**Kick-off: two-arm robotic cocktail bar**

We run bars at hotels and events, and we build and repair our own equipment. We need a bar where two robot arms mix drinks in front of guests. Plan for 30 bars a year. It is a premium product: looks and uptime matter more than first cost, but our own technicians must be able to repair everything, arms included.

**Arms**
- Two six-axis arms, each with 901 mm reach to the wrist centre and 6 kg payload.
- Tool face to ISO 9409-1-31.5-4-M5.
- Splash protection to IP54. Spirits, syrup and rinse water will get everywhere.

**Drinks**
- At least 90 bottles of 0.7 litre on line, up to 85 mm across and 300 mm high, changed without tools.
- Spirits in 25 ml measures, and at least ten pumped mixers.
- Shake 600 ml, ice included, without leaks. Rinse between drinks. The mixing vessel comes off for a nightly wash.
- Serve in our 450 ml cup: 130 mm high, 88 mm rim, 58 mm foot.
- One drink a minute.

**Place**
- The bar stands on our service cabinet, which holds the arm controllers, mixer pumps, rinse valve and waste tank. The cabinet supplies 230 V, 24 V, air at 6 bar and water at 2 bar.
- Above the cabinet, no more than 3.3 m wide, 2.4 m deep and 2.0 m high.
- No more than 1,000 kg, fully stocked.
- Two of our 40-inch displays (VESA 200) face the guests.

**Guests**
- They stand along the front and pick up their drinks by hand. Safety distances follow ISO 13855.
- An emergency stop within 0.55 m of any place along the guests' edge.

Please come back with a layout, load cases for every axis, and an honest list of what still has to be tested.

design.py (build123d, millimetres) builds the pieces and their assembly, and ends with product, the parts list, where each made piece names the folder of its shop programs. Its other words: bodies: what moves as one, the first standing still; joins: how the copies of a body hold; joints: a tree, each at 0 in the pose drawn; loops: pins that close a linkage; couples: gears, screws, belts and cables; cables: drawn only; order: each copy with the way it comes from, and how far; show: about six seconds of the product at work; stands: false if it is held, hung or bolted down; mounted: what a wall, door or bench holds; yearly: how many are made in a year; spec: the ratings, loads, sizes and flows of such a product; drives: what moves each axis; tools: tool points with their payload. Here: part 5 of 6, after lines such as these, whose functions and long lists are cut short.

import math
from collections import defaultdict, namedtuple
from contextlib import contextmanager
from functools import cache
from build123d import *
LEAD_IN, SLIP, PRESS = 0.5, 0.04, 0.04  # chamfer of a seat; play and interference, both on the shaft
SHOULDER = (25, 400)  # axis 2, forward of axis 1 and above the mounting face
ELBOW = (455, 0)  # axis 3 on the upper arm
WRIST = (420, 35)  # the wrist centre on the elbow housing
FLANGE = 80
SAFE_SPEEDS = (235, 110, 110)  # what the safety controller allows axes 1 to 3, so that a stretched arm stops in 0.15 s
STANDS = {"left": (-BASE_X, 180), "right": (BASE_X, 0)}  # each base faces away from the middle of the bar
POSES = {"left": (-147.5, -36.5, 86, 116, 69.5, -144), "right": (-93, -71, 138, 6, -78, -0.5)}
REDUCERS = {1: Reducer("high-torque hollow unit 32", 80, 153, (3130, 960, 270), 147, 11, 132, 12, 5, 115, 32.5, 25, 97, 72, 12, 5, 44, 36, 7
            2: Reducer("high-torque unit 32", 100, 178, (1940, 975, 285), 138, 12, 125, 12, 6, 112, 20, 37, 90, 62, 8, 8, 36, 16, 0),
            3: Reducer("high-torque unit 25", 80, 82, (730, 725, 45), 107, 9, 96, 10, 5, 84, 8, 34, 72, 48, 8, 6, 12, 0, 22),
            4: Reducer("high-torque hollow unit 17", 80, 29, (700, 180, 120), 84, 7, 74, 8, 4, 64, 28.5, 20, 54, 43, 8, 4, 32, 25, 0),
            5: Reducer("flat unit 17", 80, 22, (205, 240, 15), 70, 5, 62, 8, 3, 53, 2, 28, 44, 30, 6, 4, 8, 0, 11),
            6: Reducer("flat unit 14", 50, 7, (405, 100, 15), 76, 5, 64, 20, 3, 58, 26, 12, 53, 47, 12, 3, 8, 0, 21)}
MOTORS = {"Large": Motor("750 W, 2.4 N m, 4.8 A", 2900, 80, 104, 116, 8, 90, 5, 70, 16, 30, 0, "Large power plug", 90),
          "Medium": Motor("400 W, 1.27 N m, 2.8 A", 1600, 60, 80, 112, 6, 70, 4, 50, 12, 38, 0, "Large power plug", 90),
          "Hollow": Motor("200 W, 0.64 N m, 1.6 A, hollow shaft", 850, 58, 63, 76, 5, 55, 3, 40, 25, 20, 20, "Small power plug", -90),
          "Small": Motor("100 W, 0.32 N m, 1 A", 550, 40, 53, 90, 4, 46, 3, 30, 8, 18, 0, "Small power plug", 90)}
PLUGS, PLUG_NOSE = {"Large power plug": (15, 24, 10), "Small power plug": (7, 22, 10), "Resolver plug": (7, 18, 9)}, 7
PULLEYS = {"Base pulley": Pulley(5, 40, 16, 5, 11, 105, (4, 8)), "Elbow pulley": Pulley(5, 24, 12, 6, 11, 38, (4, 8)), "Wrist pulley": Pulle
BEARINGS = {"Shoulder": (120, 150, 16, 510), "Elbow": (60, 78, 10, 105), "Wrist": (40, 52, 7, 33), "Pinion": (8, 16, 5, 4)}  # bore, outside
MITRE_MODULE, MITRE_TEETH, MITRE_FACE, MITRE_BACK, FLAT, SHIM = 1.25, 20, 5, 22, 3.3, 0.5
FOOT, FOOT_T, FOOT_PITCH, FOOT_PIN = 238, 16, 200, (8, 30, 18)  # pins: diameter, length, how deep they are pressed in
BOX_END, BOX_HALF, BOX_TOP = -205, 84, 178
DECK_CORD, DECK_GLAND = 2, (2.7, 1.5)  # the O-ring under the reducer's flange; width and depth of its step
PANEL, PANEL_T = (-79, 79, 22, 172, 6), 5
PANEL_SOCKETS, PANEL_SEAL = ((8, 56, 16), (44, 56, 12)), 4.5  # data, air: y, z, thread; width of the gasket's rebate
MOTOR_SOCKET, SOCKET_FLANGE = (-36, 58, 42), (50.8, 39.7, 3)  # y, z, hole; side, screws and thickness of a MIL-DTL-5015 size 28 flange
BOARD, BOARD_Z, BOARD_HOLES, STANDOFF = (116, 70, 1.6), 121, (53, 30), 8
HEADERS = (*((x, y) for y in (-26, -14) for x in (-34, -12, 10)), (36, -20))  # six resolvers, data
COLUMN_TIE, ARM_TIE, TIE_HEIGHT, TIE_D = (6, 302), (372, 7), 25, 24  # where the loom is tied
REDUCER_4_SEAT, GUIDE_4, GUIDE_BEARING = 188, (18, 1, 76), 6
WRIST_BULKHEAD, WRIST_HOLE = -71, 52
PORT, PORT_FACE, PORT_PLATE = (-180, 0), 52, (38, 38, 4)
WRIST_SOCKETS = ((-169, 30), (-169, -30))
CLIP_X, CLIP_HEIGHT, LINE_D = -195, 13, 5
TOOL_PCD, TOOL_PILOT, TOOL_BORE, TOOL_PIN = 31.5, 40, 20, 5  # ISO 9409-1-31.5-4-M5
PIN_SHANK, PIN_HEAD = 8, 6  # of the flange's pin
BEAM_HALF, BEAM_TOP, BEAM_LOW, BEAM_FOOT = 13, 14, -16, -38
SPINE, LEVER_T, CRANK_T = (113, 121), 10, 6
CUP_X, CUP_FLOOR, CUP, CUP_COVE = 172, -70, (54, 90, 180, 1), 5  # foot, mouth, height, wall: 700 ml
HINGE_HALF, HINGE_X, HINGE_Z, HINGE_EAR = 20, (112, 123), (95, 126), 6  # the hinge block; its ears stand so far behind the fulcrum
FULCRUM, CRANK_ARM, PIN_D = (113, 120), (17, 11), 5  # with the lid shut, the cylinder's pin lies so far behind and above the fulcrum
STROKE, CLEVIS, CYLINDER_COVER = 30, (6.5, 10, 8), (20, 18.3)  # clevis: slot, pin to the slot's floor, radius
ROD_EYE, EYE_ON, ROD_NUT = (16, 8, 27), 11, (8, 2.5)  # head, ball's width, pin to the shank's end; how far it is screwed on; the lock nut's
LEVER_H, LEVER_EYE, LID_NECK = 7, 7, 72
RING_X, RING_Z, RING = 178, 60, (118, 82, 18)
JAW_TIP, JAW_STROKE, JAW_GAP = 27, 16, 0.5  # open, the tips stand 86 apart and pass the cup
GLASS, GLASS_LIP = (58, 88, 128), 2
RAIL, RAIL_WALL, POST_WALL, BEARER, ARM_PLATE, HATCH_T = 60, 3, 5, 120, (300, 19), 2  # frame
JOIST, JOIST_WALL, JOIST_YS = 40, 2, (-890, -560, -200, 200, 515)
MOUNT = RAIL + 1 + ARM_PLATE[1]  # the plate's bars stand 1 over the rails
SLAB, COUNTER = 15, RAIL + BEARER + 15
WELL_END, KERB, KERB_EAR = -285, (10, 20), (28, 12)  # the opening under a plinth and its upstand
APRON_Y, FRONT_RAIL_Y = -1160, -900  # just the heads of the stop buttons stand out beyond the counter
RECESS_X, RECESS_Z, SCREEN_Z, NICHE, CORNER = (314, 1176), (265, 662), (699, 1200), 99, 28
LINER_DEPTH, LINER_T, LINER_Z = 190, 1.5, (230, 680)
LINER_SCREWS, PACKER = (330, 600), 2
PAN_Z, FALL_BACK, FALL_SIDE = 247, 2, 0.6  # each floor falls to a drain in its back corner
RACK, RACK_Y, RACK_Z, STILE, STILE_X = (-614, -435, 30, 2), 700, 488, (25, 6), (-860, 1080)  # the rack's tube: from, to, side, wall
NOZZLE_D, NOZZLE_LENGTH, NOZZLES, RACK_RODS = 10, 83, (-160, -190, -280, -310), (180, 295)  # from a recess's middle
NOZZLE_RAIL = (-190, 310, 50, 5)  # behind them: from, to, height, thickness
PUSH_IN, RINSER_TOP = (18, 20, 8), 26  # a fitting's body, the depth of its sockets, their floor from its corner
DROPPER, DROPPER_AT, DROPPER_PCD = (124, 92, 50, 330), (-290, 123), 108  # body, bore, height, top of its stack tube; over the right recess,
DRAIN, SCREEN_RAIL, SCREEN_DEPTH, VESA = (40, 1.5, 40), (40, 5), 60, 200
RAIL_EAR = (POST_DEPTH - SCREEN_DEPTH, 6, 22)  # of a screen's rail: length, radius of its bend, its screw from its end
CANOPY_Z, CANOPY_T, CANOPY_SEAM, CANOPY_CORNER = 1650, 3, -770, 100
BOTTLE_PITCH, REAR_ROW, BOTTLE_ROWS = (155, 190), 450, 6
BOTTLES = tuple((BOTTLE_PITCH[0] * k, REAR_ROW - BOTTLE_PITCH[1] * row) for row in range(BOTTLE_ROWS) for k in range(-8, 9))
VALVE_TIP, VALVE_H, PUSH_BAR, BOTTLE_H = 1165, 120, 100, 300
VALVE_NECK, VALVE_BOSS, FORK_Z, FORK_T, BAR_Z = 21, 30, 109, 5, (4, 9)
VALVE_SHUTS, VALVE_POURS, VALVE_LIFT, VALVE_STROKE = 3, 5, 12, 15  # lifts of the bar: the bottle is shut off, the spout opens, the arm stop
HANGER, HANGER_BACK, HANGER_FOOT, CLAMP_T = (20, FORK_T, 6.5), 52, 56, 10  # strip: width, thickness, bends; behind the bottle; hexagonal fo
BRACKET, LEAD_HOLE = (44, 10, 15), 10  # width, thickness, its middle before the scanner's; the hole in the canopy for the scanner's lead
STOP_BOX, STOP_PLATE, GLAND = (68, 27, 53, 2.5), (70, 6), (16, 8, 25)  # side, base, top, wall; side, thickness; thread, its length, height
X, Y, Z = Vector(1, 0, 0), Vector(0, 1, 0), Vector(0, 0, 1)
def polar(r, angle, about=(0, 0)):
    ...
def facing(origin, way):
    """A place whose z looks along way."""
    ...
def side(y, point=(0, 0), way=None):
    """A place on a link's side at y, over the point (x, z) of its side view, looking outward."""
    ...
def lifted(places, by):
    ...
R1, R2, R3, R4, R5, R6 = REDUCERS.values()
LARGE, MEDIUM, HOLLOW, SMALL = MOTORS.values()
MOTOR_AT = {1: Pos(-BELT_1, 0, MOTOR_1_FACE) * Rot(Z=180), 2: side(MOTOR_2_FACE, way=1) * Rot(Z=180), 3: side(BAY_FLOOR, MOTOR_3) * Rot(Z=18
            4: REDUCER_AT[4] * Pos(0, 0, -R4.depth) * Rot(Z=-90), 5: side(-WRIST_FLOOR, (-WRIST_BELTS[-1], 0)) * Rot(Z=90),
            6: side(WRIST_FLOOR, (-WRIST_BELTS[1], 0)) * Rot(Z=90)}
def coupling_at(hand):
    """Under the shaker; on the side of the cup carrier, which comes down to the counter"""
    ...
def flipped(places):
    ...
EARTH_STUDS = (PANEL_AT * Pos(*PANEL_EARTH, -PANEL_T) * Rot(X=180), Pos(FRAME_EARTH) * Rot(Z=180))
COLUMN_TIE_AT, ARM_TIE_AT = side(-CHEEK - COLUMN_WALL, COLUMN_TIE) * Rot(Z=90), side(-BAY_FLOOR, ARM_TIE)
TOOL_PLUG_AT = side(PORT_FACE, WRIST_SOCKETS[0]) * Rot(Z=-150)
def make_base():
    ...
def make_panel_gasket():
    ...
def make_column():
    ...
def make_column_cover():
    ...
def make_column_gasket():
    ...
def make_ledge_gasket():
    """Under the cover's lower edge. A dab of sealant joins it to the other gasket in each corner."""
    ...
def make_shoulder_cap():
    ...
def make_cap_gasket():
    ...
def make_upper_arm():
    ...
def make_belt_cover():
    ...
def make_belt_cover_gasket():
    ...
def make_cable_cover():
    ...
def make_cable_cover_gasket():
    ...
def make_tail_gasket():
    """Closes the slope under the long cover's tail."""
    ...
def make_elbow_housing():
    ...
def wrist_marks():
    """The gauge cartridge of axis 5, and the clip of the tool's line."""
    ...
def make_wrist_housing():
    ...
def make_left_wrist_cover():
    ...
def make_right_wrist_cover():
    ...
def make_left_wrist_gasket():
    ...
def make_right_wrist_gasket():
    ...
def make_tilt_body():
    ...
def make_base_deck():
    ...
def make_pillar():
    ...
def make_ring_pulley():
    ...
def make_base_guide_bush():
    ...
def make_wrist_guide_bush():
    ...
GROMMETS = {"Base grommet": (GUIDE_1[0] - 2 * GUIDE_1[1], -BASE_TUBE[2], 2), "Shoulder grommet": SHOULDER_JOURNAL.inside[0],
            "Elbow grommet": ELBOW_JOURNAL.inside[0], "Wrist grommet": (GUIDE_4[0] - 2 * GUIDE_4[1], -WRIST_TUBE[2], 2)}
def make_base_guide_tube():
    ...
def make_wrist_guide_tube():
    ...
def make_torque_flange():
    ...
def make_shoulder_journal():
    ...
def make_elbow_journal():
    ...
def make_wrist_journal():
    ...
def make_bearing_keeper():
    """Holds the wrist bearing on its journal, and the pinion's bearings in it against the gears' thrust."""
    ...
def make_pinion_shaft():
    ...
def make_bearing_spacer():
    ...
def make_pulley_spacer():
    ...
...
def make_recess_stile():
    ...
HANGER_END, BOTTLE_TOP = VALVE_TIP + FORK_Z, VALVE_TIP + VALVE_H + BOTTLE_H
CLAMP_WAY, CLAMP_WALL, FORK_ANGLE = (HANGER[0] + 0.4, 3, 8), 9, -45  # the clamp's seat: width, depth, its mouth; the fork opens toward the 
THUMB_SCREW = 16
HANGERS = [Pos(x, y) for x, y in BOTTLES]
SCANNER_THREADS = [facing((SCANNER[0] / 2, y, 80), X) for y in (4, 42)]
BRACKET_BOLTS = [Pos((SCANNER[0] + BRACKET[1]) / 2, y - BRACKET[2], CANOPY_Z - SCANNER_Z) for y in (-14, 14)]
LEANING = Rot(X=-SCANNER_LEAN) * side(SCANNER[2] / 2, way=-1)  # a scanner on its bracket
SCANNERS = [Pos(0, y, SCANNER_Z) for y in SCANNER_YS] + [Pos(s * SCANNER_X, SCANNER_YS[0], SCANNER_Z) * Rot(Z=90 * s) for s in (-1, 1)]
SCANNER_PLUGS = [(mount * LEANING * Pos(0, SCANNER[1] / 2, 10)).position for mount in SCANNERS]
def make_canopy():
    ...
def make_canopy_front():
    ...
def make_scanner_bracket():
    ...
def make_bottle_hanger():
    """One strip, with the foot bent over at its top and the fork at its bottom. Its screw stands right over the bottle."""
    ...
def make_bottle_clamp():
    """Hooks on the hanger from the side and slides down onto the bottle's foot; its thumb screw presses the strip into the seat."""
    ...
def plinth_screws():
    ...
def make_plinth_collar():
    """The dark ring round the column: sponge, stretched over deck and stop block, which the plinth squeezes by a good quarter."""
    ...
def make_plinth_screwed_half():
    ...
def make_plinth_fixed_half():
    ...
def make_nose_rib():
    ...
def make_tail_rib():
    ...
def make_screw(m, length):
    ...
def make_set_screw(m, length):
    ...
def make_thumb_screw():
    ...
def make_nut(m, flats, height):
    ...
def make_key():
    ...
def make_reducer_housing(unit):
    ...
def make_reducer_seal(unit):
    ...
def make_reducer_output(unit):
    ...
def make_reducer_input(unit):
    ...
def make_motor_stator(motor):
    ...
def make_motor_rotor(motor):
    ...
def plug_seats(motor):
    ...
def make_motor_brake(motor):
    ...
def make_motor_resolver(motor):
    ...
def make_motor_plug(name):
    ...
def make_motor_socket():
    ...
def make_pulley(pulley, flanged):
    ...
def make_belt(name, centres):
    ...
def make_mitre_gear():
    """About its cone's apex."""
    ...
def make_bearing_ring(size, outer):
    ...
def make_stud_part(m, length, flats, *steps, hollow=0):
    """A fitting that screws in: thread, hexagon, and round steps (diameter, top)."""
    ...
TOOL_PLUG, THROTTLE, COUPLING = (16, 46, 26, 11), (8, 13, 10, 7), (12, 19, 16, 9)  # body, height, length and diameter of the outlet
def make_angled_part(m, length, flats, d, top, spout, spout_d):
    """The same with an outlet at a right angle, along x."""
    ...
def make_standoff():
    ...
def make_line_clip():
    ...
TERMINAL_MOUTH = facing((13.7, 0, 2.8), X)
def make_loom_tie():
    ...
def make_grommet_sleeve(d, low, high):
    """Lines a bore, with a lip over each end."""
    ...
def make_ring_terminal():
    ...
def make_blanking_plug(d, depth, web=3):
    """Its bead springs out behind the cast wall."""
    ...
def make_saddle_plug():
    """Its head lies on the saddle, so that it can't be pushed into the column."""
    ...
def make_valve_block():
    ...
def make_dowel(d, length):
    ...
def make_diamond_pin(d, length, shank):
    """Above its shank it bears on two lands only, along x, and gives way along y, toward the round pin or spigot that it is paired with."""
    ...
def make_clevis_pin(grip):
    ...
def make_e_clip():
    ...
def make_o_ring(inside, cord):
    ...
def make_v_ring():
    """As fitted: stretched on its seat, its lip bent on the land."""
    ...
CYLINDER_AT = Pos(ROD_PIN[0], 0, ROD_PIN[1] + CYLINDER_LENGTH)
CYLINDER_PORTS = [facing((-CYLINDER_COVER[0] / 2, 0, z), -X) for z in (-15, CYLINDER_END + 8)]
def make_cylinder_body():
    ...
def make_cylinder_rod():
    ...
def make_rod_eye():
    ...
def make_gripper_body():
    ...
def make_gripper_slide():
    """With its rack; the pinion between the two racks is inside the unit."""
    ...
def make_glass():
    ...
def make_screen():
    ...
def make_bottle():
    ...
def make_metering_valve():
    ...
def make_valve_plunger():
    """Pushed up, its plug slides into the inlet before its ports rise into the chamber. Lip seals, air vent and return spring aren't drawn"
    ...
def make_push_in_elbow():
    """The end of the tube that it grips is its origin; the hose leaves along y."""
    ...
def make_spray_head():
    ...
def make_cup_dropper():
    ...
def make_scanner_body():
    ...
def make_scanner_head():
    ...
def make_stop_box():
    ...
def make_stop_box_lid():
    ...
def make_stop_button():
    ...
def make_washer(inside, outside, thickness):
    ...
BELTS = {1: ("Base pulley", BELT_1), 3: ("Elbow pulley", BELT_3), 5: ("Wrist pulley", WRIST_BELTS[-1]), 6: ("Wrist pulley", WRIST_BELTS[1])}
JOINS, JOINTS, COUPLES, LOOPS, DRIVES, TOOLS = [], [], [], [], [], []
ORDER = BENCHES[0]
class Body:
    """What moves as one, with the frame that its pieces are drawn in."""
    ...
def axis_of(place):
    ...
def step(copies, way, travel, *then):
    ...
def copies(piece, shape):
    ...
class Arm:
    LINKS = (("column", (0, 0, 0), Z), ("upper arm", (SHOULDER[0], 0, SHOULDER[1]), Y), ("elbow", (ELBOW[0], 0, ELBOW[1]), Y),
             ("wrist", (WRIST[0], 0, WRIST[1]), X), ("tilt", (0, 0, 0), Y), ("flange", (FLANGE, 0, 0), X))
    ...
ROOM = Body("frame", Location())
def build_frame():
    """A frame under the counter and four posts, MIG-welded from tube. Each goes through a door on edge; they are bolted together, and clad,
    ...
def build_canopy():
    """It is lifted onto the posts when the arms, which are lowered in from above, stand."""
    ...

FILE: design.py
def build_lining(wall):
    """Each lining is TIG-welded tight on the bench, slid in between its posts, and bedded on the wall's back in silicone."""
    for name, x, outlets in (("Left", -RECESS_MIDDLE, OUTLETS[:4]), ("Niche", 0, SPRAYS), ("Right", RECESS_MIDDLE, OUTLETS[4:])):
        kind, top = "recess" if x else "niche", Pos(x, WALL_BACK, LINER_Z[1])
        with ROOM.group(f"{name.lower()} lining", Y * 120):
            sheet = ROOM.put(f"{kind.title()} liner", Pos(x, WALL_BACK, LINER_Z[0]), Z, 0)
            floor = ROOM.put(f"{kind.title()} floor", Pos(x, 0) * PAN_AT, -Z, 50, (sheet, "weld"), (wall, "glue"))
            drain = Pos(x, 0) * PAN_AT * drain_at(LINERS[kind])
            ROOM.put("Drain", drain, -axis_of(drain), 20, (floor, "weld"))
            if x:
                ROOM.put("Recess stile", Pos(STILE_X[x > 0], WALL_BACK + LINER_DEPTH - LINER_T - STILE[1] / 2, PAN_Z), Z, 440, (sheet, "weld"))
            lid = ROOM.put(f"{name} ceiling", top, Z, 20, (sheet, "weld"))
            if x:
                tubes = ROOM.insert("Long nozzle" if x > 0 else "Nozzle", outlets, 100, (lid, "weld"))
            else:
                tubes = [ROOM.insert("Nozzle", [place], 70, (through, "weld"))[0] for place, through in zip(outlets, (lid, floor))]
                heads = ROOM.insert("Spray head", flipped(lifted(outlets, -NOZZLE_LENGTH)), 30, then=[Y * -130])
                JOINS.extend([head, tube, "press"] for head, tube in zip(heads, tubes))
            elbows = ROOM.insert("Hose elbow", outlets, 30)
            JOINS.extend([elbow, tube, "press"] for elbow, tube in zip(elbows, tubes))  # collet and O-ring grip all round; drawn size on size
            if x < 0:
                rods = ROOM.insert("Rack rod", [Pos(x + offset, RACK_Y, NOZZLE_TOP) for offset in RACK_RODS], 210, (lid, "weld"))
                bar = ROOM.put("Rack bar", Pos(RACK[0], RACK_Y, RACK_Z - RACK[2] / 2), -Y, 130, *((rod_, "weld") for rod_ in rods))
                JOINS.append([*ROOM.insert("Rack end", [facing((RACK[1], RACK_Y, RACK_Z - RACK[2] / 2), X)], 25, then=[Y * -130]), bar, "glue"])
            if x > 0:
                ROOM.put("Nozzle rail", Pos(x + NOZZLE_RAIL[0], RACK_Y + NOZZLE_D / 2, LINER_Z[1]), -Z, 100, (lid, "weld"))
        bolts = [facing((x + s * LINERS[kind] / 2, POST_Y, z), -X * s) for s in (1, -1) for z in LINER_SCREWS]
        step([ROOM.copy("Liner packer", place) for place in flipped(bolts)], Y, 80)
        ROOM.screws(5, 10, bolts, LINER_T, 100 if x else 82, wet=True, then=[Y * -90])
    ROOM.insert("Cup dropper", [CUP_CHUTE], 30)
    ROOM.screws(4, 12, [CUP_CHUTE * place for place in DROPPER_BOLTS], LINER_T, 105, wet=True, then=[Y * -220])


def build_wall(posts):
    wall = ROOM.put("Wall", Pos(), -Y, 100, *((post, "glue") for post in posts))  # elastic beads, which let the sheet grow with heat
    for x in (RECESS_MIDDLE, -RECESS_MIDDLE):
        ROOM.put("Screen", Pos(x, WALL_BACK), Y, 200)
        step([ROOM.copy("Screen rail", Pos(x, FRAME_BACK, z) * Rot(Z=180)) for z in SCREEN_RAIL_ZS], Y, 80)
        ROOM.screws(6, 12, [Pos(x, WALL_BACK) * place for place in SCREEN_THREADS], SCREEN_RAIL[1])
        bolts = [facing((x + s * LINERS["recess"] / 2, FRAME_BACK - RAIL_EAR[2], z), -X * s) for s in (1, -1) for z in SCREEN_RAIL_ZS]
        step([ROOM.copy("Liner packer", place) for place in flipped(bolts)], Y, 80)
        ROOM.screws(5, 14, bolts, SCREEN_RAIL[1], wet=True)
    return wall


def build_counter(bearers, wall):
    counter = ROOM.put("Counter", Pos(0, 0, COUNTER), Z, 150, (wall, "glue"), *((bearer, "glue") for bearer in bearers))
    ROOM.put("Counter front", Pos(0, 0, COUNTER), Z, 30, (counter, "glue"), *((bearer, "glue") for bearer in bearers))
    for hand in STANDS:
        plinth_ = Body("frame", stand(hand, COUNTER))
        plinth_.put("Kerb", Pos(), Z, 130, (counter, "glue"))
        with plinth_.group(f"{hand} plinth", Y * -200):
            shell = plinth_.put("Plinth fixed half", Pos(), Z, 0)
            for rib in ("Nose rib", "Tail rib"):
                plinth_.put(rib, Pos(), -Z, 110, (shell, "glue"))
        plinth_.screws(4, 25, RIB_BOLTS, KERB_EAR[1], wet=True)
        plinth_.put("Plinth screwed half", Pos(), Y, 160)
        plinth_.screws(4, 12, plinth_screws(), 0.35, wet=True)  # the heads bear on the crown of the curved shell


def hang_bottles():
    forks = [ROOM.copy("Bottle hanger", place) for place in HANGERS]
    step(forks, -Z, 20)
    ROOM.screws(6, 12, HANGERS, CANOPY_TOP, wet=True)
    clamps = [ROOM.copy("Bottle clamp", place) for place in lifted(HANGERS, BOTTLE_TOP)]
    step(clamps, -Y, CLAMP_WAY[1] + 1.5, X * -60, Z * -450)
    # Each bottle is corked with its valve, turned over, and hung in the fork with the clamp slid up; here they come one after the other
    tips = [Pos(x, y, VALVE_TIP) for x, y in BOTTLES]
    valves, bottles = ([ROOM.copy(piece, place) for place in lifted(tips, z)] for piece, z in (("Metering valve", 0), ("Bottle", VALVE_H)))
    plungers = [ROOM.joint(f"measure {k}", f"plunger {k}", ROOM.frame, tip.position, Z, "slide", range=[0, VALVE_STROKE]).copy("Valve plunger", tip) for k, tip in enumerate(tips, 1)]
    out = Vector(*polar(62, FORK_ANGLE))
    ORDER.append({"put": valves + plungers, "path": [Z * (FORK_T + 1), out]})
    ORDER.append({"put": bottles, "path": [Z * 22, out], "aside": {clamp: Z * 30 for clamp in clamps}})
    ROOM.insert("Thumb screw", [place * side(HANGER_BACK + HANGER[1] + THUMB_SCREW, (0, BOTTLE_TOP + CLAMP_T / 2)) for place in HANGERS], 17, then=[X * BOTTLE_PITCH[0] / 2, Z * -450])
    JOINS.extend([a, b, "rests"] for pairs in ((valves, forks), (bottles, valves)) for a, b in zip(*pairs))


def fit_guards():
    for mount in SCANNERS:
        ROOM.put("Scanner bracket", mount, -Z, 20)
        ROOM.screws(5, 16, [mount * place for place in BRACKET_BOLTS], CANOPY_T)
        bolts = [mount * LEANING * hole for hole in SCANNER_THREADS]
        step([ROOM.copy(piece, mount * LEANING) for piece in ("Scanner body", "Scanner head")], -axis_of(bolts[0]), 20)
        ROOM.screws(5, 18, bolts, BRACKET[1])
    for name, place in STOP_BOXES.items():
        ROOM.insert("Stop box", [place], 20)
        ROOM.screws(4, 8, [place * bolt for bolt in STOP_BOX_BOLTS], STOP_BOX[3], 40, wet=True)
        ROOM.insert("Cable gland", [place * STOP_ENTRY], 20)
        button = ROOM.joint(name, name, ROOM.frame, place.position, Y, "slide", range=[0, 5])
        step([ROOM.copy("Stop box lid", place), button.copy("Stop button", place)], -Y, 20)


def build():
    rails, bearers, plates, posts = build_frame()
    wall = build_wall(posts)
    left, right = arms = [Arm(hand) for hand in STANDS]
    for arm, plate in zip(arms, plates):
        arm.build_base(plate)
    build_counter(bearers, wall)
    for arm in arms:
        for stage in (arm.build_column, arm.build_shoulder, arm.build_elbow, arm.build_wrist, arm.close_up):
            stage()
    left.build_shaker()
    right.build_carrier()
    build_lining(wall)
    build_canopy()
    fit_guards()
    hang_bottles()
    return arms, rails


ARMS, RAILS = build()


GAP = 4.4  # between the cables of the loom, which lie in two rows
LOOM = {(2, "power"): (1.75, 0), (2, "resolver"): (-1.5, 0), (3, "power"): (-0.8, 2), (3, "resolver"): (0.25, 2), (4, "power"): (0.5, -2), (4, "resolver"): (-0.5, -2),
        (5, "power"): (0.5, 1), (5, "resolver"): (-0.5, 1), (6, "power"): (0.5, -1), (6, "resolver"): (-0.5, -1), (0, "air"): (0.5, 0), (0, "signal"): (-0.5, 0)}
POWER_D = {1: 6, 2: 6, 3: 5, 4: 4, 5: 4, 6: 4}  # screened torsion cable with thin-wall ETFE cores: 0.75 mm2 in 6 mm, 0.5 in 5 mm, 0.25 in 4 mm
JACKETS = {"power": "orange rubber", "resolver": "green rubber", "air": "blue plastic", "signal": "grey rubber", "line": "black rubber", "earth": "#9ac01c plastic"}
# link, middle of the loom, its heading, and the way its rows lie
TO_SHOULDER = ((0, (-85, -58, 70), X, Z), (0, (-45, -58, 70), X, Z), (0, (0, -26, 84), (0.1, 1, 0.6), X), (0, (0, 0, 126), Z, X),
               (1, (0, 0, 236), Z, X), (1, (0, -28, 265), -Y, X), (1, (4, -58, 266), -Y, X), (1, (COLUMN_TIE_AT * Pos(0, 0, TIE_HEIGHT)).position, Z, X))
# The loom enters the hub opposite the arm, and so swings through the cheek's roomy lower part; this bow is its slack for the whole of axis 2.
BOWS = {"left": ((1, (-26, -92, 327), (-1, 0.1, -0.2), (0.3, 0.1, 1)), (1, (-66, -104, 350), (0, -0.2, 1), (1, -0.1, 0)), (1, (-41, -108, 372), (1, 0.1, -0.1), (-0.1, 0.1, -1))),
        "right": ((1, (-27, -83, 328), (-1, 0.3, -0.2), (0.2, 0.1, 1)), (1, (-68, -97, 331), (-0.2, -1, 0.4), (0.1, -0.1, 1)), (1, (-37, -121, 354), (1, 0.1, 0), (0, 0.2, 1)))}
MOTOR_2_BOWS = {("left", "power"): ((1, (-25, -87, 361), (-1, -0.2, 0.4)), (1, (-49, -92, 419), (0.3, -0.2, 1)), (1, (-23, -111, 431), (1, -0.8, -0.8))),
                ("left", "resolver"): ((1, (-15, -107, 355), (-1, -0.5, 0.1)), (1, (-56, -94, 416), (0.5, -0.3, 1)), (1, (-30, -116, 424), (1, -1, -0.7))),
                ("right", "power"): ((1, (-30, -115, 333), (-1, 0.2, 0)), (1, (-64, -99, 364), (-0.2, -0.3, 1)), (1, (-43, -114, 401), (1, -0.1, 0))),
                ("right", "resolver"): ((1, (-17, -121, 328), (-1, -0.1, 0)), (1, (-68, -93, 362), (-0.3, -0.5, 1)), (1, (-48, -122, 390), (1, -0.5, -0.3)))}
TO_WRIST = ((2, (-48, -78, 0), Y, -Z), (2, (-48, -54, 0), Y, -Z), (2, (-50.5, -27, 30), (0.3, 0, 1), Y), (2, (0, -27, 59), X, Y), (2, (44, -27, 43), (1, 0, -0.7), Y),
            (2, (105, -24, 24), X, (0, 1, -1)), (2, (175, -20, 22), X, -Z), (2, (240, -53, 17), (1, -0.8, 0), -Z), (2, (310, -90, 14), (1, -0.15, 0), -Z),
            (2, (ARM_TIE_AT * Pos(0, 0, TIE_HEIGHT)).position, X, -Z), (2, (425, -102, 0), X, -Z), (2, (455, -72, 0), Y, -Z),
            (3, (2, -36, 1), (0.2, 1, 0), -Z), (3, (30, -7, 20), (1, 0.5, 0.7), -Z), (3, (72, 0, 35), X, -Z), (4, (-204, 0, 0), X, -Z))
LEAVES_AFTER = {0: 27, 1: 0, 2: 8, 3: 18, 4: 24, 5: 27, 6: 27}
BRANCHES = {1: ((0, (-135, -42, 30), (1, 0, -0.1)),), 3: ((2, (232, -29, 57), (1, -0.1, 0.2)),), 4: ((3, (68, -30, 10), X),),
            5: ((4, (-179, 7, 23), (1, 0.8, 0.5)),), 6: ((4, (-165, -18, -23), (1, -0.5, -0.3)), (4, (-131, -30, -26), X))}


def station(body, point, heading):
    return [body.name, body.point(point), body.way(Vector(heading).normalized())]


def loom(arm, n, kind):
    u, v = LOOM.get((n, kind), (0, 0))
    for link, middle, heading, rows in (TO_SHOULDER + BOWS[arm.hand] + TO_WRIST)[:LEAVES_AFTER[n]]:
        thick = Vector(heading).cross(Vector(rows)).normalized()
        yield station(arm.links[link], Vector(middle) + (thick * u - thick.cross(Vector(heading)).normalized() * v) * GAP, heading)


def to_motor(arm, n, kind):
    motor = MOTORS[arm.MOTOR_SIZES[n]]
    name = motor.plug if kind == "power" else "Resolver plug"
    plug, end = MOTOR_AT[n] * plug_seats(motor)[name], math.copysign(1, motor.turn) * (1 if kind == "power" else -1)
    half = (2.6 if kind == "power" else -2.6) * (n != 2)
    for link, point, heading in MOTOR_2_BOWS[arm.hand, kind] if n == 2 else BRANCHES[n]:
        yield station(arm.links[link], Vector(point) + axis_of(plug) * half, heading)
    yield station(arm.housing(min(n, 5)), (plug * Pos(0, end * PLUGS[name][1] / 2, -PLUGS[name][2] / 2)).position, plug.y_axis.direction * -end)


def cables(arm):
    base, wrist, flange = arm.base, arm.wrist, arm.flange
    motors, data, air = (Vector(BOX_END, y, z) for y, z, _ in (MOTOR_SOCKET, *PANEL_SOCKETS))
    headers = [Vector(BOX_END + STANDOFF + BOARD[2], y, BOARD_Z + z) for y, z in HEADERS]
    runs = [("signal", [station(base, data + Z * 3, X), station(base, (-168, 22, 80), (0, 0.6, 1)), station(base, headers[6], -X)])]
    for n in REDUCERS:
        runs += [(kind, [station(base, start, X), *loom(arm, n, kind), *to_motor(arm, n, kind)], POWER_D[n] if kind == "power" else 4)
                 for kind, start in (("power", motors + Vector(0, *polar(7, 60 * n))), ("resolver", headers[n - 1]))]
        runs[-1][1].insert(1, station(base, (-168 + 5 * n, -42 - 2 * n, 64 + 4 * n), (0.1 + 0.15 * n, -0.08 * n, -0.7)))
    for kind, start, x in (("air", air, -3), ("signal", data - Z * 3, 4)):
        runs.append((kind, [station(base, start, X), station(base, (-150 + 2 * x, -25, 62), (0.6, -1, 0.1)), *loom(arm, 0, kind), station(wrist, (PORT[0] + x, PORT_FACE - 28, 0), Y)]))
    for kind, (x, z), aside in (("air", WRIST_SOCKETS[0], -2.2), ("air", WRIST_SOCKETS[0], 2.2), ("signal", WRIST_SOCKETS[1], 0)):  # the first valve's two outlets
        runs.append((kind, [station(wrist, (PORT[0] + aside, 28, math.copysign(8, z)), (12, 0, z)), station(wrist, (x + aside, PORT_FACE - 8, z), Y)]))
    panel, frame = (place * TERMINAL_MOUTH for place in EARTH_STUDS)
    runs.append(("earth", [station(base, panel.position, axis_of(panel)), station(base, (-245, 100, 40), (-0.2, 0.5, -1)), station(base, frame.position, -axis_of(frame))]))
    outlet, inlet, eye = spout(TOOL_PLUG_AT, TOOL_PLUG), spout(coupling_at(arm.hand), COUPLING), wrist_marks()[1].position + Z * CLIP_HEIGHT
    runs.append(("line", [station(wrist, outlet.position, outlet.x_axis.direction), station(wrist, (-250, 50, 76), (0, -1, 0.15)), station(wrist, eye - X * 8, X),
                          station(wrist, eye + X * 8, X), *(station(arm.links[link], point, heading) for link, point, heading in LINE_LOOPS[arm.hand]),
                          station(flange, inlet.position, -inlet.x_axis.direction)], LINE_D))
    return [{"d": d[0] if d else 4, "finish": JACKETS[kind], "through": through} for kind, through, *d in runs]


def spout(place, sizes):
    d, top, length, _ = sizes
    return place * Pos(length, 0, top - d / 2)


# As with any line outside a wrist, the bar's program keeps axis 6 within half a turn of its middle
LINE_LOOPS = {"left": ((4, (-125, 40, 70), (1, 1.1, 0)), (4, (-40, 100, 45), (1, 0.4, -0.3)), (6, (-12, -22, -62), (0.8, 1, 0))),
              "right": ((4, (-85, -36, 68), (1, -0.6, -0.1)), (4, (-30, -88, 34), (1, -0.4, -0.8)), (5, (44, -86, -40), (1, 0.1, -0.6)),
                        (5, (92, -32, -92), (-0.5, 1, 0.5)), (6, (24, -30, 0), (1, 0.3, 0.1)))}


def lid_tubes(flange):
    """Both stand out in a bow, which takes up the cylinder's stroke."""
    barrel, coupling = Body("cylinder", flange.frame), coupling_at("left").position
    ends = [(coupling + (0, COUPLING[0] / 2, -drop), spout(CYLINDER_AT * port, THROTTLE).position) for port, drop in zip(CYLINDER_PORTS, (13, 7))]
    return [{"d": 4, "finish": JACKETS["line"], "through": [station(flange, start, Y), station(flange, (start + end) / 2 + Y * bow, end - start), station(barrel, end, -Y)]}
            for (start, end), bow in zip(ends, (62, 48))]


def gripper_tubes(flange):
    coupling = coupling_at("right").position
    outlets = [spout(GRIPPER_AT * port, THROTTLE) for port in GRIPPER_PORTS]
    return [{"d": 4, "finish": "clear", "through": [station(flange, coupling + (0, -out, COUPLING[0] / 2), (0.2, -0.4, 1)), station(flange, outlet.position, -outlet.x_axis.direction)]}
            for outlet, out in zip(outlets, (7, 15))]


def screen_leads():
    """Each screen's mains and video lead goes down behind its recess into the bar's cabinet."""
    top, behind = SCREEN_Z[0] + 110, WALL_BACK + LINER_DEPTH + 8
    return [{"d": 8, "finish": "black rubber", "through": [station(ROOM, (x, WALL_BACK + SCREEN_DEPTH, top), Y), station(ROOM, (x, behind, LINER_Z[1]), -Z),
                                                           station(ROOM, (x, behind, LINER_Z[0] - 60), -Z), station(ROOM, (x, FRAME_BACK, RAIL / 2), -Y)]}
            for x in (VESA - RECESS_MIDDLE, RECESS_MIDDLE - VESA)]


def to_cabinet(x, y):
    return [station(ROOM, (x, y, RAIL + 60), -Z), station(ROOM, (x, FRAME_BACK, RAIL / 2), -Y)]


def control_leads():
    """Each scanner's lead goes up through the canopy and back over its joists; the stop buttons' run under the counter, and the cup dropper's leaves at the back."""
    behind, over, runs = WALL_BACK + LINER_DEPTH + 8, CANOPY_TOP + JOIST + 4, []
    for start, aside in zip(SCANNER_PLUGS, (40, 65, 0, 0)):
        x = start.X + aside
        runs.append([station(ROOM, start, Z), station(ROOM, (start.X, start.Y, CANOPY_TOP + 10), Z), station(ROOM, (x, start.Y + 110, over + 20), Y), station(ROOM, (x, start.Y + 220, over), Y),
                     station(ROOM, (x, FRAME_BACK, over), Y), station(ROOM, (x, behind, over - 140), -Z), *to_cabinet(x, behind)])
    for place in STOP_BOXES.values():
        x, y, z = (place * STOP_ENTRY).position
        runs.append([station(ROOM, (place * Pos(0, 0, STOP_BOX[2] - 10)).position, Y), station(ROOM, (x, y, z + GLAND[1]), -Z), station(ROOM, (x, y, z - GLAND[2]), -Z),
                     station(ROOM, (x, y + 60, RAIL / 2), Y), station(ROOM, (x, FRONT_RAIL_Y - RAIL / 2, RAIL / 2), Y)])
    x, y, z = (CUP_CHUTE * Pos(0, DROPPER[0] / 2, DROPPER[2] / 2)).position
    runs.append([station(ROOM, (x, y, z), Y), station(ROOM, (x, y + 40, z - 40), -Z), *to_cabinet(x, y + 40)])
    return [{"d": 6, "finish": JACKETS["signal"], "through": through} for through in runs]


def hoses():
    """Dosing pumps (2 l/min), the rinse valve and the waste tank stand in the bar's cabinet, which is left out."""
    _, depth, corner = PUSH_IN
    behind, feeds = WALL_BACK + LINER_DEPTH + 14, []
    for elbow in FEEDS:
        through = [station(ROOM, (elbow * Pos(0, y, corner)).position, elbow.y_axis.direction) for y in (corner, corner + depth)]
        over = [station(ROOM, (elbow.position.X, behind, LINER_Z[1] - 10), -Z)] * (elbow is not FEEDS[-1])
        feeds.append({"d": NOZZLE_D, "finish": "clear", "through": through + over + to_cabinet(elbow.position.X, behind)})
    ends = [Pos(x, 0) * PAN_AT * drain_at(LINERS["recess" if x else "niche"]) * Pos(0, 0, -DRAIN[2]) for x in (-RECESS_MIDDLE, 0, RECESS_MIDDLE)]
    return feeds + [{"d": DRAIN[0] + 3, "finish": "grey plastic", "through": [station(ROOM, end.position, -axis_of(end)), station(ROOM, (*tuple(end.position)[:2], 0), -Z)]} for end in ends]


# ---------------------------------------------------------------- one drink: seconds, the axes of the left arm, of the right arm, what else moves
MOUTHS = {"left": Pos(CUP_X, 0, RIM), "right": Pos(RING_X, 0, RING_Z + RING[2] + GLASS_LIP)}


def reach(hand, place, bend=-1):
    """The six axes that bring the mouth of an arm's cup to a place. bend: the sign of axis 5."""
    tool = stand(hand, MOUNT).inverse() * place * MOUTHS[hand].inverse()
    x, y, z = (tool * Pos(-FLANGE, 0, 0)).position
    out, up, upper, fore = math.hypot(x, y) - SHOULDER[0], z - SHOULDER[1], ELBOW[0], math.hypot(*WRIST)
    fold = math.acos((out ** 2 + up ** 2 - upper ** 2 - fore ** 2) / (2 * upper * fore))
    rise = math.atan2(up, out) + math.atan2(fore * math.sin(fold), upper + fore * math.cos(fold))
    a1, a2, a3 = map(math.degrees, (math.atan2(y, x), -rise, fold + math.atan2(WRIST[1], WRIST[0])))
    rest = Plane((Rot(Z=a1) * Rot(Y=a2 + a3)).inverse() * tool)
    u, v, w = rest.x_dir, rest.y_dir, rest.z_dir
    return a1, a2, a3, *map(math.degrees, (math.atan2(bend * u.Y, -bend * u.Z), bend * math.acos(u.X), math.atan2(bend * v.X, bend * w.X)))


def rolled(pose):
    """The same place of the tool with the wrist turned over. That draws the line's loop up over the tool, clear of the counter."""
    a1, a2, a3, a4, a5, a6 = pose
    return a1, a2, a3, a4 - 180, -a5, a6 + 180


def at_valve(hand, bottle, heading, below):
    """The measure's joint, and the poses under its bar, at it, and with it lifted."""
    return f"measure {BOTTLES.index(bottle) + 1}", *(reach(hand, Pos(*bottle, VALVE_TIP + BAR_Z[0] + lift) * Rot(Z=heading), 1) for lift in (-below, 0, VALVE_LIFT))


# The shaker tips toward the wall about its lip, which stays short of the glass's middle and comes down as the shaker's side lifts clear.
# A stream of up to 0.5 m/s lands within 30 of that middle; the mouth's radius is 40.
POUR_AT, POUR = (0, -290, 480), ((0, 100, 60), (36, 20, 56), (52, 20, 38), (64, 20, 30), (76, 20, 25), (100, 20, 25))  # tilt; the lip short of the middle, and over the rim
POURS = [reach("left", Pos(POUR_AT) * Pos(0, -short, over) * Rot(X=-tilt) * Pos(0, -CUP[1] / 2, 0)) for tilt, short, over in POUR]
SERVE_AT, SERVE_HEADING = (440, -675, COUNTER + GLASS[2] + GLASS_LIP + 0.5), -102
WAIT = rolled(reach("right", Pos(POUR_AT) * Rot(Z=180)))
APPROACH, SET_DOWN = (rolled(reach("right", Pos(SERVE_AT) * Rot(Z=SERVE_HEADING) * Pos(-back, 0, up))) for back, up in ((100, 25), (0, 0)))
BEFORE_JET, OVER_JET = (-157, -46, 96, 108, 76, 37), (-142.5, -35.7, 75.3, 116, 62, 44)
# The bottles and four mixers that the shaker reaches hold what is shaken; the right arm draws from the rest straight into the cup
SPIRIT, UNDER_VALVE, AT_BAR, BAR_UP = at_valve("left", (-155, 260), 55, 150)
NEAT, CUP_UNDER, CUP_AT_BAR, CUP_UP = at_valve("right", (310, 450), 122, 50)
BEFORE_MIXER, UNDER_MIXER = (reach("left", OUTLETS[0] * Rot(Z=100) * Pos(-back, 0, -NOZZLE_LENGTH - 90)) for back in (180, 0))
FOLDED, CARRY, SHAKE, SHAKE_BACK = (-40, -140, 148, 0, -8, 0), (140, -140, 148, 0, -8, 0), (140, -100, 122, 35, -50, 55), (140, -112, 142, -40, -15, -50)
READY, TUCKED = POSES["right"], [(turn, -140, 148, 0, -8, 0) for turn in (-70, 122, -125)]  # both arms fold to swing past the ends
TURNED = rolled(TUCKED[2])
SHUT, OPEN = {"lid cylinder": THROW}, {"lid cylinder": 0}
PROGRAM = ((0.3, (-159, -42, 99, 107, 79, -148), READY, {}), (0.6, BEFORE_JET, TUCKED[0], {}), (0.3, OVER_JET, TUCKED[0], {}), (0.8, BEFORE_JET, TUCKED[1], {}),  # rinses, upside down
           (0.5, UNDER_VALVE, CUP_UNDER, {}), (0.2, AT_BAR, CUP_AT_BAR, {}), (0.2, BAR_UP, CUP_UP, {SPIRIT: VALVE_LIFT, NEAT: VALVE_LIFT}),
           (0.2, AT_BAR, CUP_AT_BAR, {SPIRIT: 0, NEAT: 0}), (0.2, UNDER_VALVE, CUP_UNDER, {}),  # each arm draws a measure; the waits while liquid runs are left out
           (0.5, FOLDED, TUCKED[1], SHUT), (0.45, BEFORE_MIXER, TUCKED[1], OPEN), (0.3, UNDER_MIXER, TUCKED[1], {}),
           (0.3, BEFORE_MIXER, TUCKED[1], {}), (0.45, FOLDED, TUCKED[1], SHUT),  # adds a mixer
           (1.1, CARRY, TURNED, {}), (0.25, SHAKE, TURNED, {}), (0.3, SHAKE_BACK, TURNED, {}), (0.3, SHAKE, TURNED, {}),  # shakes
           (0.6, POURS[0], WAIT, {}), (0.2, POURS[0], WAIT, OPEN), *((0.6, pose, WAIT, {}) for pose in POURS[1:]), (0.3, POURS[1], WAIT, {}), (0.2, POURS[0], WAIT, {}),  # pours
           (1.2, CARRY, APPROACH, {}), (0.5, CARRY, SET_DOWN, {}), (0.2, CARRY, SET_DOWN, {"jaws": JAW_STROKE}))  # sets the drink down and lets go


def show():
    """Each move takes its own time, or longer where the safe speeds ask it."""
    starts = [list(POSES.values()), *(poses for _, *poses, _ in PROGRAM)]
    times = [max(seconds, *(abs(b - a) / speed for old, new in zip(start, poses) for a, b, speed in zip(old, new, SAFE_SPEEDS)))
             for start, (seconds, *poses, _) in zip(starts, PROGRAM)]
    return [{"move": {**others, **{f"{hand} A{n}": angle - drawn for hand, pose in zip(STANDS, poses) for n, (angle, drawn) in enumerate(zip(pose, POSES[hand]), 1)}},
             "seconds": time} for time, (_, *poses, others) in zip(times, PROGRAM)]


if __name__ == "__main__":
    assembly = Compound(children=[
        *copies("Base", make_base()),  # Base
        *copies("Column", make_column()),  # Column
        *copies("Upper arm", make_upper_arm()),  # Upper arm
        *copies("Elbow housing", make_elbow_housing()),  # Elbow housing
        *copies("Wrist housing", make_wrist_housing()),  # Wrist housing
        *copies("Tilt body", make_tilt_body()),  # Tilt body
        *copies("Base deck", make_base_deck()),  # Base deck
        *copies("Wrist ring", make_wrist_ring()),  # Wrist ring
        *copies("Column cover", make_column_cover()),  # Column cover
        *copies("Shoulder cap", make_shoulder_cap()),  # Shoulder cap
        *copies("Belt cover", make_belt_cover()),  # Belt cover
        *copies("Cable cover", make_cable_cover()),  # Cable cover
        *copies("Left wrist cover", make_left_wrist_cover()),  # Left wrist cover
        *copies("Right wrist cover", make_right_wrist_cover()),  # Right wrist cover
        *copies("Column gasket", make_column_gasket()),  # Column gasket
        *copies("Ledge gasket", make_ledge_gasket()),  # Ledge gasket
        *copies("Cap gasket", make_cap_gasket()),  # Cap gasket
        *copies("Belt cover gasket", make_belt_cover_gasket()),  # Belt cover gasket
        *copies("Cable cover gasket", make_cable_cover_gasket()),  # Cable cover gasket
        *copies("Tail gasket", make_tail_gasket()),  # Tail gasket
        *copies("Left wrist gasket", make_left_wrist_gasket()),  # Left wrist gasket
        *copies("Right wrist gasket", make_right_wrist_gasket()),  # Right wrist gasket
        *copies("Panel gasket", make_panel_gasket()),  # Panel gasket
        *copies("Plinth collar", make_plinth_collar()),  # Plinth collar
        *copies("Lid seal", make_lid_seal()),  # Lid seal
        *copies("Stop buffer", make_stop_buffer()),  # Stop buffer
        *copies("Pillar", make_pillar()),  # Pillar
        *copies("Ring pulley", make_ring_pulley()),  # Ring pulley
        *copies("Shoulder journal", make_shoulder_journal()),  # Shoulder journal
        *copies("Bearing spacer", make_bearing_spacer()),  # Bearing spacer
        *copies("Pulley spacer", make_pulley_spacer()),  # Pulley spacer
        *copies("Connector plate", make_connector_plate()),  # Connector plate
        *copies("Shaker beam", make_shaker_beam()),  # Shaker beam
        *copies("Shaker spine", make_shaker_spine()),  # Shaker spine
        *copies("Shaker branch", make_shaker_branch()),  # Shaker branch
        *copies("Carrier strut", make_carrier_strut()),  # Carrier strut
        *copies("Bottle clamp", make_bottle_clamp()),  # Bottle clamp
        *copies("Base guide bush", make_base_guide_bush()),  # Base guide bush
        *copies("Wrist guide bush", make_wrist_guide_bush()),  # Wrist guide bush
        *copies("Base guide tube", make_base_guide_tube()),  # Base guide tube
        *copies("Wrist guide tube", make_wrist_guide_tube()),  # Wrist guide tube
        *copies("Torque flange", make_torque_flange()),  # Torque flange
        *copies("Elbow journal", make_elbow_journal()),  # Elbow journal
        *copies("Wrist journal", make_wrist_journal()),  # Wrist journal
        *copies("Pinion shaft", make_pinion_shaft()),  # Pinion shaft
        *copies("Tool flange", make_tool_flange()),  # Tool flange
        *copies("Tool adapter", make_tool_adapter()),  # Tool adapter
        *copies("Lid bush", make_lid_bush()),  # Lid bush
        *copies("Base motor plate", make_base_motor_plate()),  # Base motor plate
        *copies("Elbow motor plate", make_elbow_motor_plate()),  # Elbow motor plate
        *copies("Wrist motor plate", make_wrist_motor_plate()),  # Wrist motor plate
        *copies("Stop block", make_stop_block()),  # Stop block
        *copies("Bearing keeper", make_bearing_keeper()),  # Bearing keeper
        *copies("Base hatch", make_base_hatch()),  # Base hatch
        *copies("Screen rail", make_screen_rail()),  # Screen rail
        *copies("Resolver board", make_resolver_board()),  # Resolver board
        *copies("Lid lever", make_lid_lever()),  # Lid lever
        *copies("Shaker cup", make_shaker_cup()),  # Shaker cup
        *copies("Cup sole", make_cup_sole()),  # Cup sole
        *copies("Hinge block", make_hinge_block()),  # Hinge block
        *copies("Cup jaw", make_cup_jaw()),  # Cup jaw
        *copies("Lid", make_lid()),  # Lid
        *copies("Frame rail", make_frame_rail()),  # Frame rail
        *copies("Bearer", make_bearer()),  # Bearer
        *copies("Wall post", make_wall_post()),  # Wall post
        *copies("Arm plate", make_arm_plate()),  # Arm plate
        *copies("Canopy", make_canopy()),  # Canopy
        *copies("Canopy front", make_canopy_front()),  # Canopy front
        *copies("Joist", make_joist()),  # Joist
        *copies("Plate bar", make_plate_bar()),  # Plate bar
        *copies("Post pad", make_post_pad()),  # Post pad
        *copies("Post foot", make_post_foot()),  # Post foot
        *copies("Scanner bracket", make_scanner_bracket()),  # Scanner bracket

        *copies("Stop plate", make_stop_plate()),  # Stop plate
        *copies("Counter", make_counter()),  # Counter
        *copies("Counter front", make_counter_front()),  # Counter front
        *copies("Wall", make_wall()),  # Wall
        *copies("Kerb", make_kerb()),  # Kerb
        *copies("Nose rib", make_nose_rib()),  # Nose rib
        *copies("Tail rib", make_tail_rib()),  # Tail rib
        *copies("Plinth screwed half", make_plinth_screwed_half()),  # Plinth screwed half
        *copies("Plinth fixed half", make_plinth_fixed_half()),  # Plinth fixed half
        *copies("Recess liner", make_recess_liner()),  # Recess liner
        *copies("Left ceiling", make_left_ceiling()),  # Left ceiling
        *copies("Right ceiling", make_right_ceiling()),  # Right ceiling
        *copies("Recess floor", make_recess_floor()),  # Recess floor
        *copies("Nozzle", make_nozzle()),  # Nozzle
        *copies("Long nozzle", make_long_nozzle()),  # Long nozzle
        *copies("Nozzle rail", make_nozzle_rail()),  # Nozzle rail
        *copies("Drain", make_drain()),  # Drain
        *copies("Rack rod", make_rack_rod()),  # Rack rod
        *copies("Rack bar", make_rack_bar()),  # Rack bar
        *copies("Rack end", make_rack_end()),  # Rack end
        *copies("Recess stile", make_recess_stile()),  # Recess stile
        *copies("Bottle hanger", make_bottle_hanger()),  # Bottle hanger
        *copies("Niche liner", make_niche_liner()),  # Niche liner
        *copies("Niche ceiling", make_niche_ceiling()),  # Niche ceiling
        *copies("Niche floor", make_niche_floor()),  # Niche floor
        *copies("Reducer 1 housing", make_reducer_housing(R1)),  # Reducer 1 housing
        *copies("Reducer 1 seal", make_reducer_seal(R1)),  # Reducer 1 seal
        *copies("Reducer 1 output", make_reducer_output(R1)),  # Reducer 1 output
        *copies("Wave generator 1", make_reducer_input(R1)),  # Wave generator 1
        *copies("Reducer 2 housing", make_reducer_housing(R2)),  # Reducer 2 housing
        *copies("Reducer 2 seal", make_reducer_seal(R2)),  # Reducer 2 seal
        *copies("Reducer 2 output", make_reducer_output(R2)),  # Reducer 2 output
        *copies("Wave generator 2", make_reducer_input(R2)),  # Wave generator 2
        *copies("Reducer 3 housing", make_reducer_housing(R3)),  # Reducer 3 housing
        *copies("Reducer 3 seal", make_reducer_seal(R3)),  # Reducer 3 seal
        *copies("Reducer 3 output", make_reducer_output(R3)),  # Reducer 3 output
        *copies("Wave generator 3", make_reducer_input(R3)),  # Wave generator 3
        *copies("Reducer 4 housing", make_reducer_housing(R4)),  # Reducer 4 housing
        *copies("Reducer 4 seal", make_reducer_seal(R4)),  # Reducer 4 seal
        *copies("Reducer 4 output", make_reducer_output(R4)),  # Reducer 4 output
        *copies("Wave generator 4", make_reducer_input(R4)),  # Wave generator 4
        *copies("Reducer 5 housing", make_reducer_housing(R5)),  # Reducer 5 housing
        *copies("Reducer 5 seal", make_reducer_seal(R5)),  # Reducer 5 seal
        *copies("Reducer 5 output", make_reducer_output(R5)),  # Reducer 5 output
        *copies("Wave generator 5", make_reducer_input(R5)),  # Wave generator 5
        *copies("Reducer 6 housing", make_reducer_housing(R6)),  # Reducer 6 housing
        *copies("Reducer 6 seal", make_reducer_seal(R6)),  # Reducer 6 seal
        *copies("Reducer 6 output", make_reducer_output(R6)),  # Reducer 6 output
        *copies("Wave generator 6", make_reducer_input(R6)),  # Wave generator 6
        *copies("Large stator", make_motor_stator(LARGE)),  # Large stator
        *copies("Large rotor", make_motor_rotor(LARGE)),  # Large rotor
        *copies("Large brake", make_motor_brake(LARGE)),  # Large brake
        *copies("Large resolver", make_motor_resolver(LARGE)),  # Large resolver
        *copies("Medium stator", make_motor_stator(MEDIUM)),  # Medium stator
        *copies("Medium rotor", make_motor_rotor(MEDIUM)),  # Medium rotor
        *copies("Medium brake", make_motor_brake(MEDIUM)),  # Medium brake
        *copies("Medium resolver", make_motor_resolver(MEDIUM)),  # Medium resolver
        *copies("Hollow stator", make_motor_stator(HOLLOW)),  # Hollow stator
        *copies("Hollow rotor", make_motor_rotor(HOLLOW)),  # Hollow rotor
        *copies("Hollow brake", make_motor_brake(HOLLOW)),  # Hollow brake
        *copies("Hollow resolver", make_motor_resolver(HOLLOW)),  # Hollow resolver
        *copies("Small stator", make_motor_stator(SMALL)),  # Small stator
        *copies("Small rotor", make_motor_rotor(SMALL)),  # Small rotor
        *copies("Small brake", make_motor_brake(SMALL)),  # Small brake
        *copies("Small resolver", make_motor_resolver(SMALL)),  # Small resolver
        *copies("Base pulley", make_pulley(PULLEYS["Base pulley"], flanged=True)),  # Base pulley
        *copies("Elbow pulley", make_pulley(PULLEYS["Elbow pulley"], flanged=True)),  # Elbow pulley
        *copies("Elbow pulley plain", make_pulley(PULLEYS["Elbow pulley"], flanged=False)),  # Elbow pulley plain
        *copies("Wrist pulley", make_pulley(PULLEYS["Wrist pulley"], flanged=True)),  # Wrist pulley
        *copies("Wrist pulley plain", make_pulley(PULLEYS["Wrist pulley"], flanged=False)),  # Wrist pulley plain
        *copies("Belt 1", make_belt(*BELTS[1])),  # Belt 1
        *copies("Belt 3", make_belt(*BELTS[3])),  # Belt 3
        *copies("Belt 5", make_belt(*BELTS[5])),  # Belt 5
        *copies("Belt 6", make_belt(*BELTS[6])),  # Belt 6
        *copies("Shoulder bearing inner ring", make_bearing_ring(BEARINGS["Shoulder"], outer=False)),  # Shoulder bearing inner ring
        *copies("Shoulder bearing outer ring", make_bearing_ring(BEARINGS["Shoulder"], outer=True)),  # Shoulder bearing outer ring
        *copies("Elbow bearing inner ring", make_bearing_ring(BEARINGS["Elbow"], outer=False)),  # Elbow bearing inner ring
        *copies("Elbow bearing outer ring", make_bearing_ring(BEARINGS["Elbow"], outer=True)),  # Elbow bearing outer ring
        *copies("Wrist bearing inner ring", make_bearing_ring(BEARINGS["Wrist"], outer=False)),  # Wrist bearing inner ring
        *copies("Wrist bearing outer ring", make_bearing_ring(BEARINGS["Wrist"], outer=True)),  # Wrist bearing outer ring
        *copies("Pinion bearing inner ring", make_bearing_ring(BEARINGS["Pinion"], outer=False)),  # Pinion bearing inner ring
        *copies("Pinion bearing outer ring", make_bearing_ring(BEARINGS["Pinion"], outer=True)),  # Pinion bearing outer ring
        *copies("Foot dowel", make_dowel(*FOOT_PIN[:2])),  # Foot dowel
        *copies("Foot diamond pin", make_diamond_pin(*FOOT_PIN)),  # Foot diamond pin
        *copies("Tool dowel", make_diamond_pin(TOOL_PIN, PIN_SHANK + PIN_HEAD, PIN_SHANK)),  # Tool dowel
        *copies("E-clip", make_e_clip()),  # E-clip
        *copies("Lid cushion", make_o_ring(6, 1.5)),  # Lid cushion
        *copies("Deck O-ring", make_o_ring(R1.body, DECK_CORD)),  # Deck O-ring
        *copies("Column V-ring", make_v_ring()),  # Column V-ring
        *copies("Rod nut", make_nut(5, *ROD_NUT)),  # Rod nut
        *copies("Mitre gear", make_mitre_gear()),  # Mitre gear
        *copies("Pinion key", make_key()),  # Pinion key
        *copies("Gear shim", make_washer(8.06, 14, SHIM)),  # Gear shim
        *copies("Large power plug", make_motor_plug("Large power plug")),  # Large power plug
        *copies("Small power plug", make_motor_plug("Small power plug")),  # Small power plug
        *copies("Resolver plug", make_motor_plug("Resolver plug")),  # Resolver plug
        *copies("Guide bearing", make_washer(GUIDE_4[0] + 0.2, HOLLOW.bore + PRESS, GUIDE_BEARING)),  # Guide bearing
        *copies("Saddle plug", make_saddle_plug()),  # Saddle plug
        *copies("Wrist plug", make_blanking_plug(WRIST_HOLE, 5)),  # Wrist plug
        *copies("Valve block", make_valve_block()),  # Valve block
        *copies("Standoff", make_standoff()),  # Standoff
        *copies("Motor socket", make_motor_socket()),  # Motor socket
        *copies("Data socket", make_stud_part(16, PANEL_T, 22, (20, 9), (17, 20))),  # Data socket
        *copies("Air inlet", make_stud_part(12, PANEL_T, 17, (12, 16), hollow=4)),  # Air inlet
        *copies("Wrist socket", make_stud_part(12, 8, 17, (12, 7), (15, 16))),  # Wrist socket
        *copies("Tool plug", make_angled_part(12, 8, 17, *TOOL_PLUG)),  # Tool plug
        *copies("Air port", make_stud_part(5, 4, 8, (7.5, 7), (4, 9))),  # Air port
        *copies("Throttle elbow", make_angled_part(5, 4, 8, *THROTTLE)),  # Throttle elbow
        *copies("Line coupling", make_angled_part(8, 7, 13, *COUPLING)),  # Line coupling
        *copies("Gauge cartridge", make_stud_part(8, 6, 13, (12, 10))),  # Gauge cartridge
        *copies("Capped cartridge", make_stud_part(8, 6, 13, (14, 10))),  # Capped cartridge
        *copies("Line clip", make_line_clip()),  # Line clip
        *copies("Loom tie", make_loom_tie()),  # Loom tie
        *copies("Base grommet", make_grommet_sleeve(*GROMMETS["Base grommet"])),  # Base grommet
        *copies("Shoulder grommet", make_grommet_sleeve(*GROMMETS["Shoulder grommet"])),  # Shoulder grommet
        *copies("Elbow grommet", make_grommet_sleeve(*GROMMETS["Elbow grommet"])),  # Elbow grommet
        *copies("Wrist grommet", make_grommet_sleeve(*GROMMETS["Wrist grommet"])),  # Wrist grommet
        *copies("Earth terminal", make_ring_terminal()),  # Earth terminal
        *copies("Lever bush", make_washer(PIN_D, LEVER_EYE + PRESS, LEVER_T)),  # Lever bush
        *copies("Crank bush", make_washer(PIN_D, LEVER_EYE + PRESS, CRANK_T)),  # Crank bush
        *copies("Lever pin", make_clevis_pin(CYLINDER_COVER[1])),  # Lever pin
        *copies("Rod pin", make_clevis_pin(2 * BEAM_HALF)),  # Rod pin
        *copies("Hinge pin", make_clevis_pin(2 * HINGE_HALF)),  # Hinge pin
        *copies("Cylinder body", make_cylinder_body()),  # Cylinder body
        *copies("Cylinder rod", make_cylinder_rod()),  # Cylinder rod
        *copies("Rod eye", make_rod_eye()),  # Rod eye
        *copies("Gripper body", make_gripper_body()),  # Gripper body
        *copies("Gripper slide", make_gripper_slide()),  # Gripper slide
        *copies("Serving glass", make_glass()),  # Serving glass
        *copies("Bottle", make_bottle()),  # Bottle
        *copies("Screen", make_screen()),  # Screen
        *copies("Canopy grommet", make_grommet_sleeve(LEAD_HOLE, 0, CANOPY_T)),  # Canopy grommet
        *copies("Metering valve", make_metering_valve()),  # Metering valve
        *copies("Valve plunger", make_valve_plunger()),  # Valve plunger
        *copies("Thumb screw", make_thumb_screw()),  # Thumb screw
        *copies("Hose elbow", make_push_in_elbow()),  # Hose elbow
        *copies("Liner packer", make_washer(5.3, 20, PACKER)),  # Liner packer
        *copies("Spray head", make_spray_head()),  # Spray head
        *copies("Cup dropper", make_cup_dropper()),  # Cup dropper
        *copies("Scanner body", make_scanner_body()),  # Scanner body
        *copies("Scanner head", make_scanner_head()),  # Scanner head
        *copies("Stop box", make_stop_box()),  # Stop box
        *copies("Stop box lid", make_stop_box_lid()),  # Stop box lid
        *copies("Stop button", make_stop_button()),  # Stop button
        *copies("Cable gland", make_stud_part(*GLAND[:2], 19, (18, GLAND[2]), hollow=6.2)),  # Cable gland
        *copies("Screw M3x6", make_screw(3, 6)),  # Screw M3x6
        *copies("Screw M3x8", make_screw(3, 8)),  # Screw M3x8
        *copies("Screw M3x10", make_screw(3, 10)),  # Screw M3x10
        *copies("Screw M3x12", make_screw(3, 12)),  # Screw M3x12
        *copies("Screw M3x20", make_screw(3, 20)),  # Screw M3x20
        *copies("Screw M4x12", make_screw(4, 12)),  # Screw M4x12
        *copies("Screw M4x14", make_screw(4, 14)),  # Screw M4x14
        *copies("Screw M4x16", make_screw(4, 16)),  # Screw M4x16
        *copies("Screw M4x18", make_screw(4, 18)),  # Screw M4x18
        *copies("Screw M4x30", make_screw(4, 30)),  # Screw M4x30
        *copies("Screw M4x45", make_screw(4, 45)),  # Screw M4x45
        *copies("Screw M5x6", make_screw(5, 6)),  # Screw M5x6
        *copies("Screw M5x10", make_screw(5, 10)),  # Screw M5x10
        *copies("Screw M5x16", make_screw(5, 16)),  # Screw M5x16
        *copies("Screw M5x18", make_screw(5, 18)),  # Screw M5x18
        *copies("Screw M5x20", make_screw(5, 20)),  # Screw M5x20
        *copies("Screw M5x25", make_screw(5, 25)),  # Screw M5x25
        *copies("Screw M5x30", make_screw(5, 30)),  # Screw M5x30
        *copies("Screw M6x12", make_screw(6, 12)),  # Screw M6x12
        *copies("Screw M6x20", make_screw(6, 20)),  # Screw M6x20
        *copies("Screw M6x25", make_screw(6, 25)),  # Screw M6x25
        *copies("Screw M6x60", make_screw(6, 60)),  # Screw M6x60
        *copies("Screw M8x20", make_screw(8, 20)),  # Screw M8x20
        *copies("Screw M8x25", make_screw(8, 25)),  # Screw M8x25
        *copies("Screw M8x30", make_screw(8, 30)),  # Screw M8x30
        *copies("Screw M10x35", make_screw(10, 35)),  # Screw M10x35
        *copies("Set screw M3x3", make_set_screw(3, 3)),  # Set screw M3x3
        *copies("Set screw M3x4", make_set_screw(3, 4)),  # Set screw M3x4
        *copies("Set screw M4x8", make_set_screw(4, 8)),  # Set screw M4x8
        *copies("Set screw M5x6", make_set_screw(5, 6)),  # Set screw M5x6
        *copies("Set screw M6x6", make_set_screw(6, 6)),  # Set screw M6x6
        *copies("Stainless screw M4x8", make_screw(4, 8)),  # Stainless screw M4x8
        *copies("Stainless screw M4x12", make_screw(4, 12)),  # Stainless screw M4x12
        *copies("Stainless screw M4x14", make_screw(4, 14)),  # Stainless screw M4x14
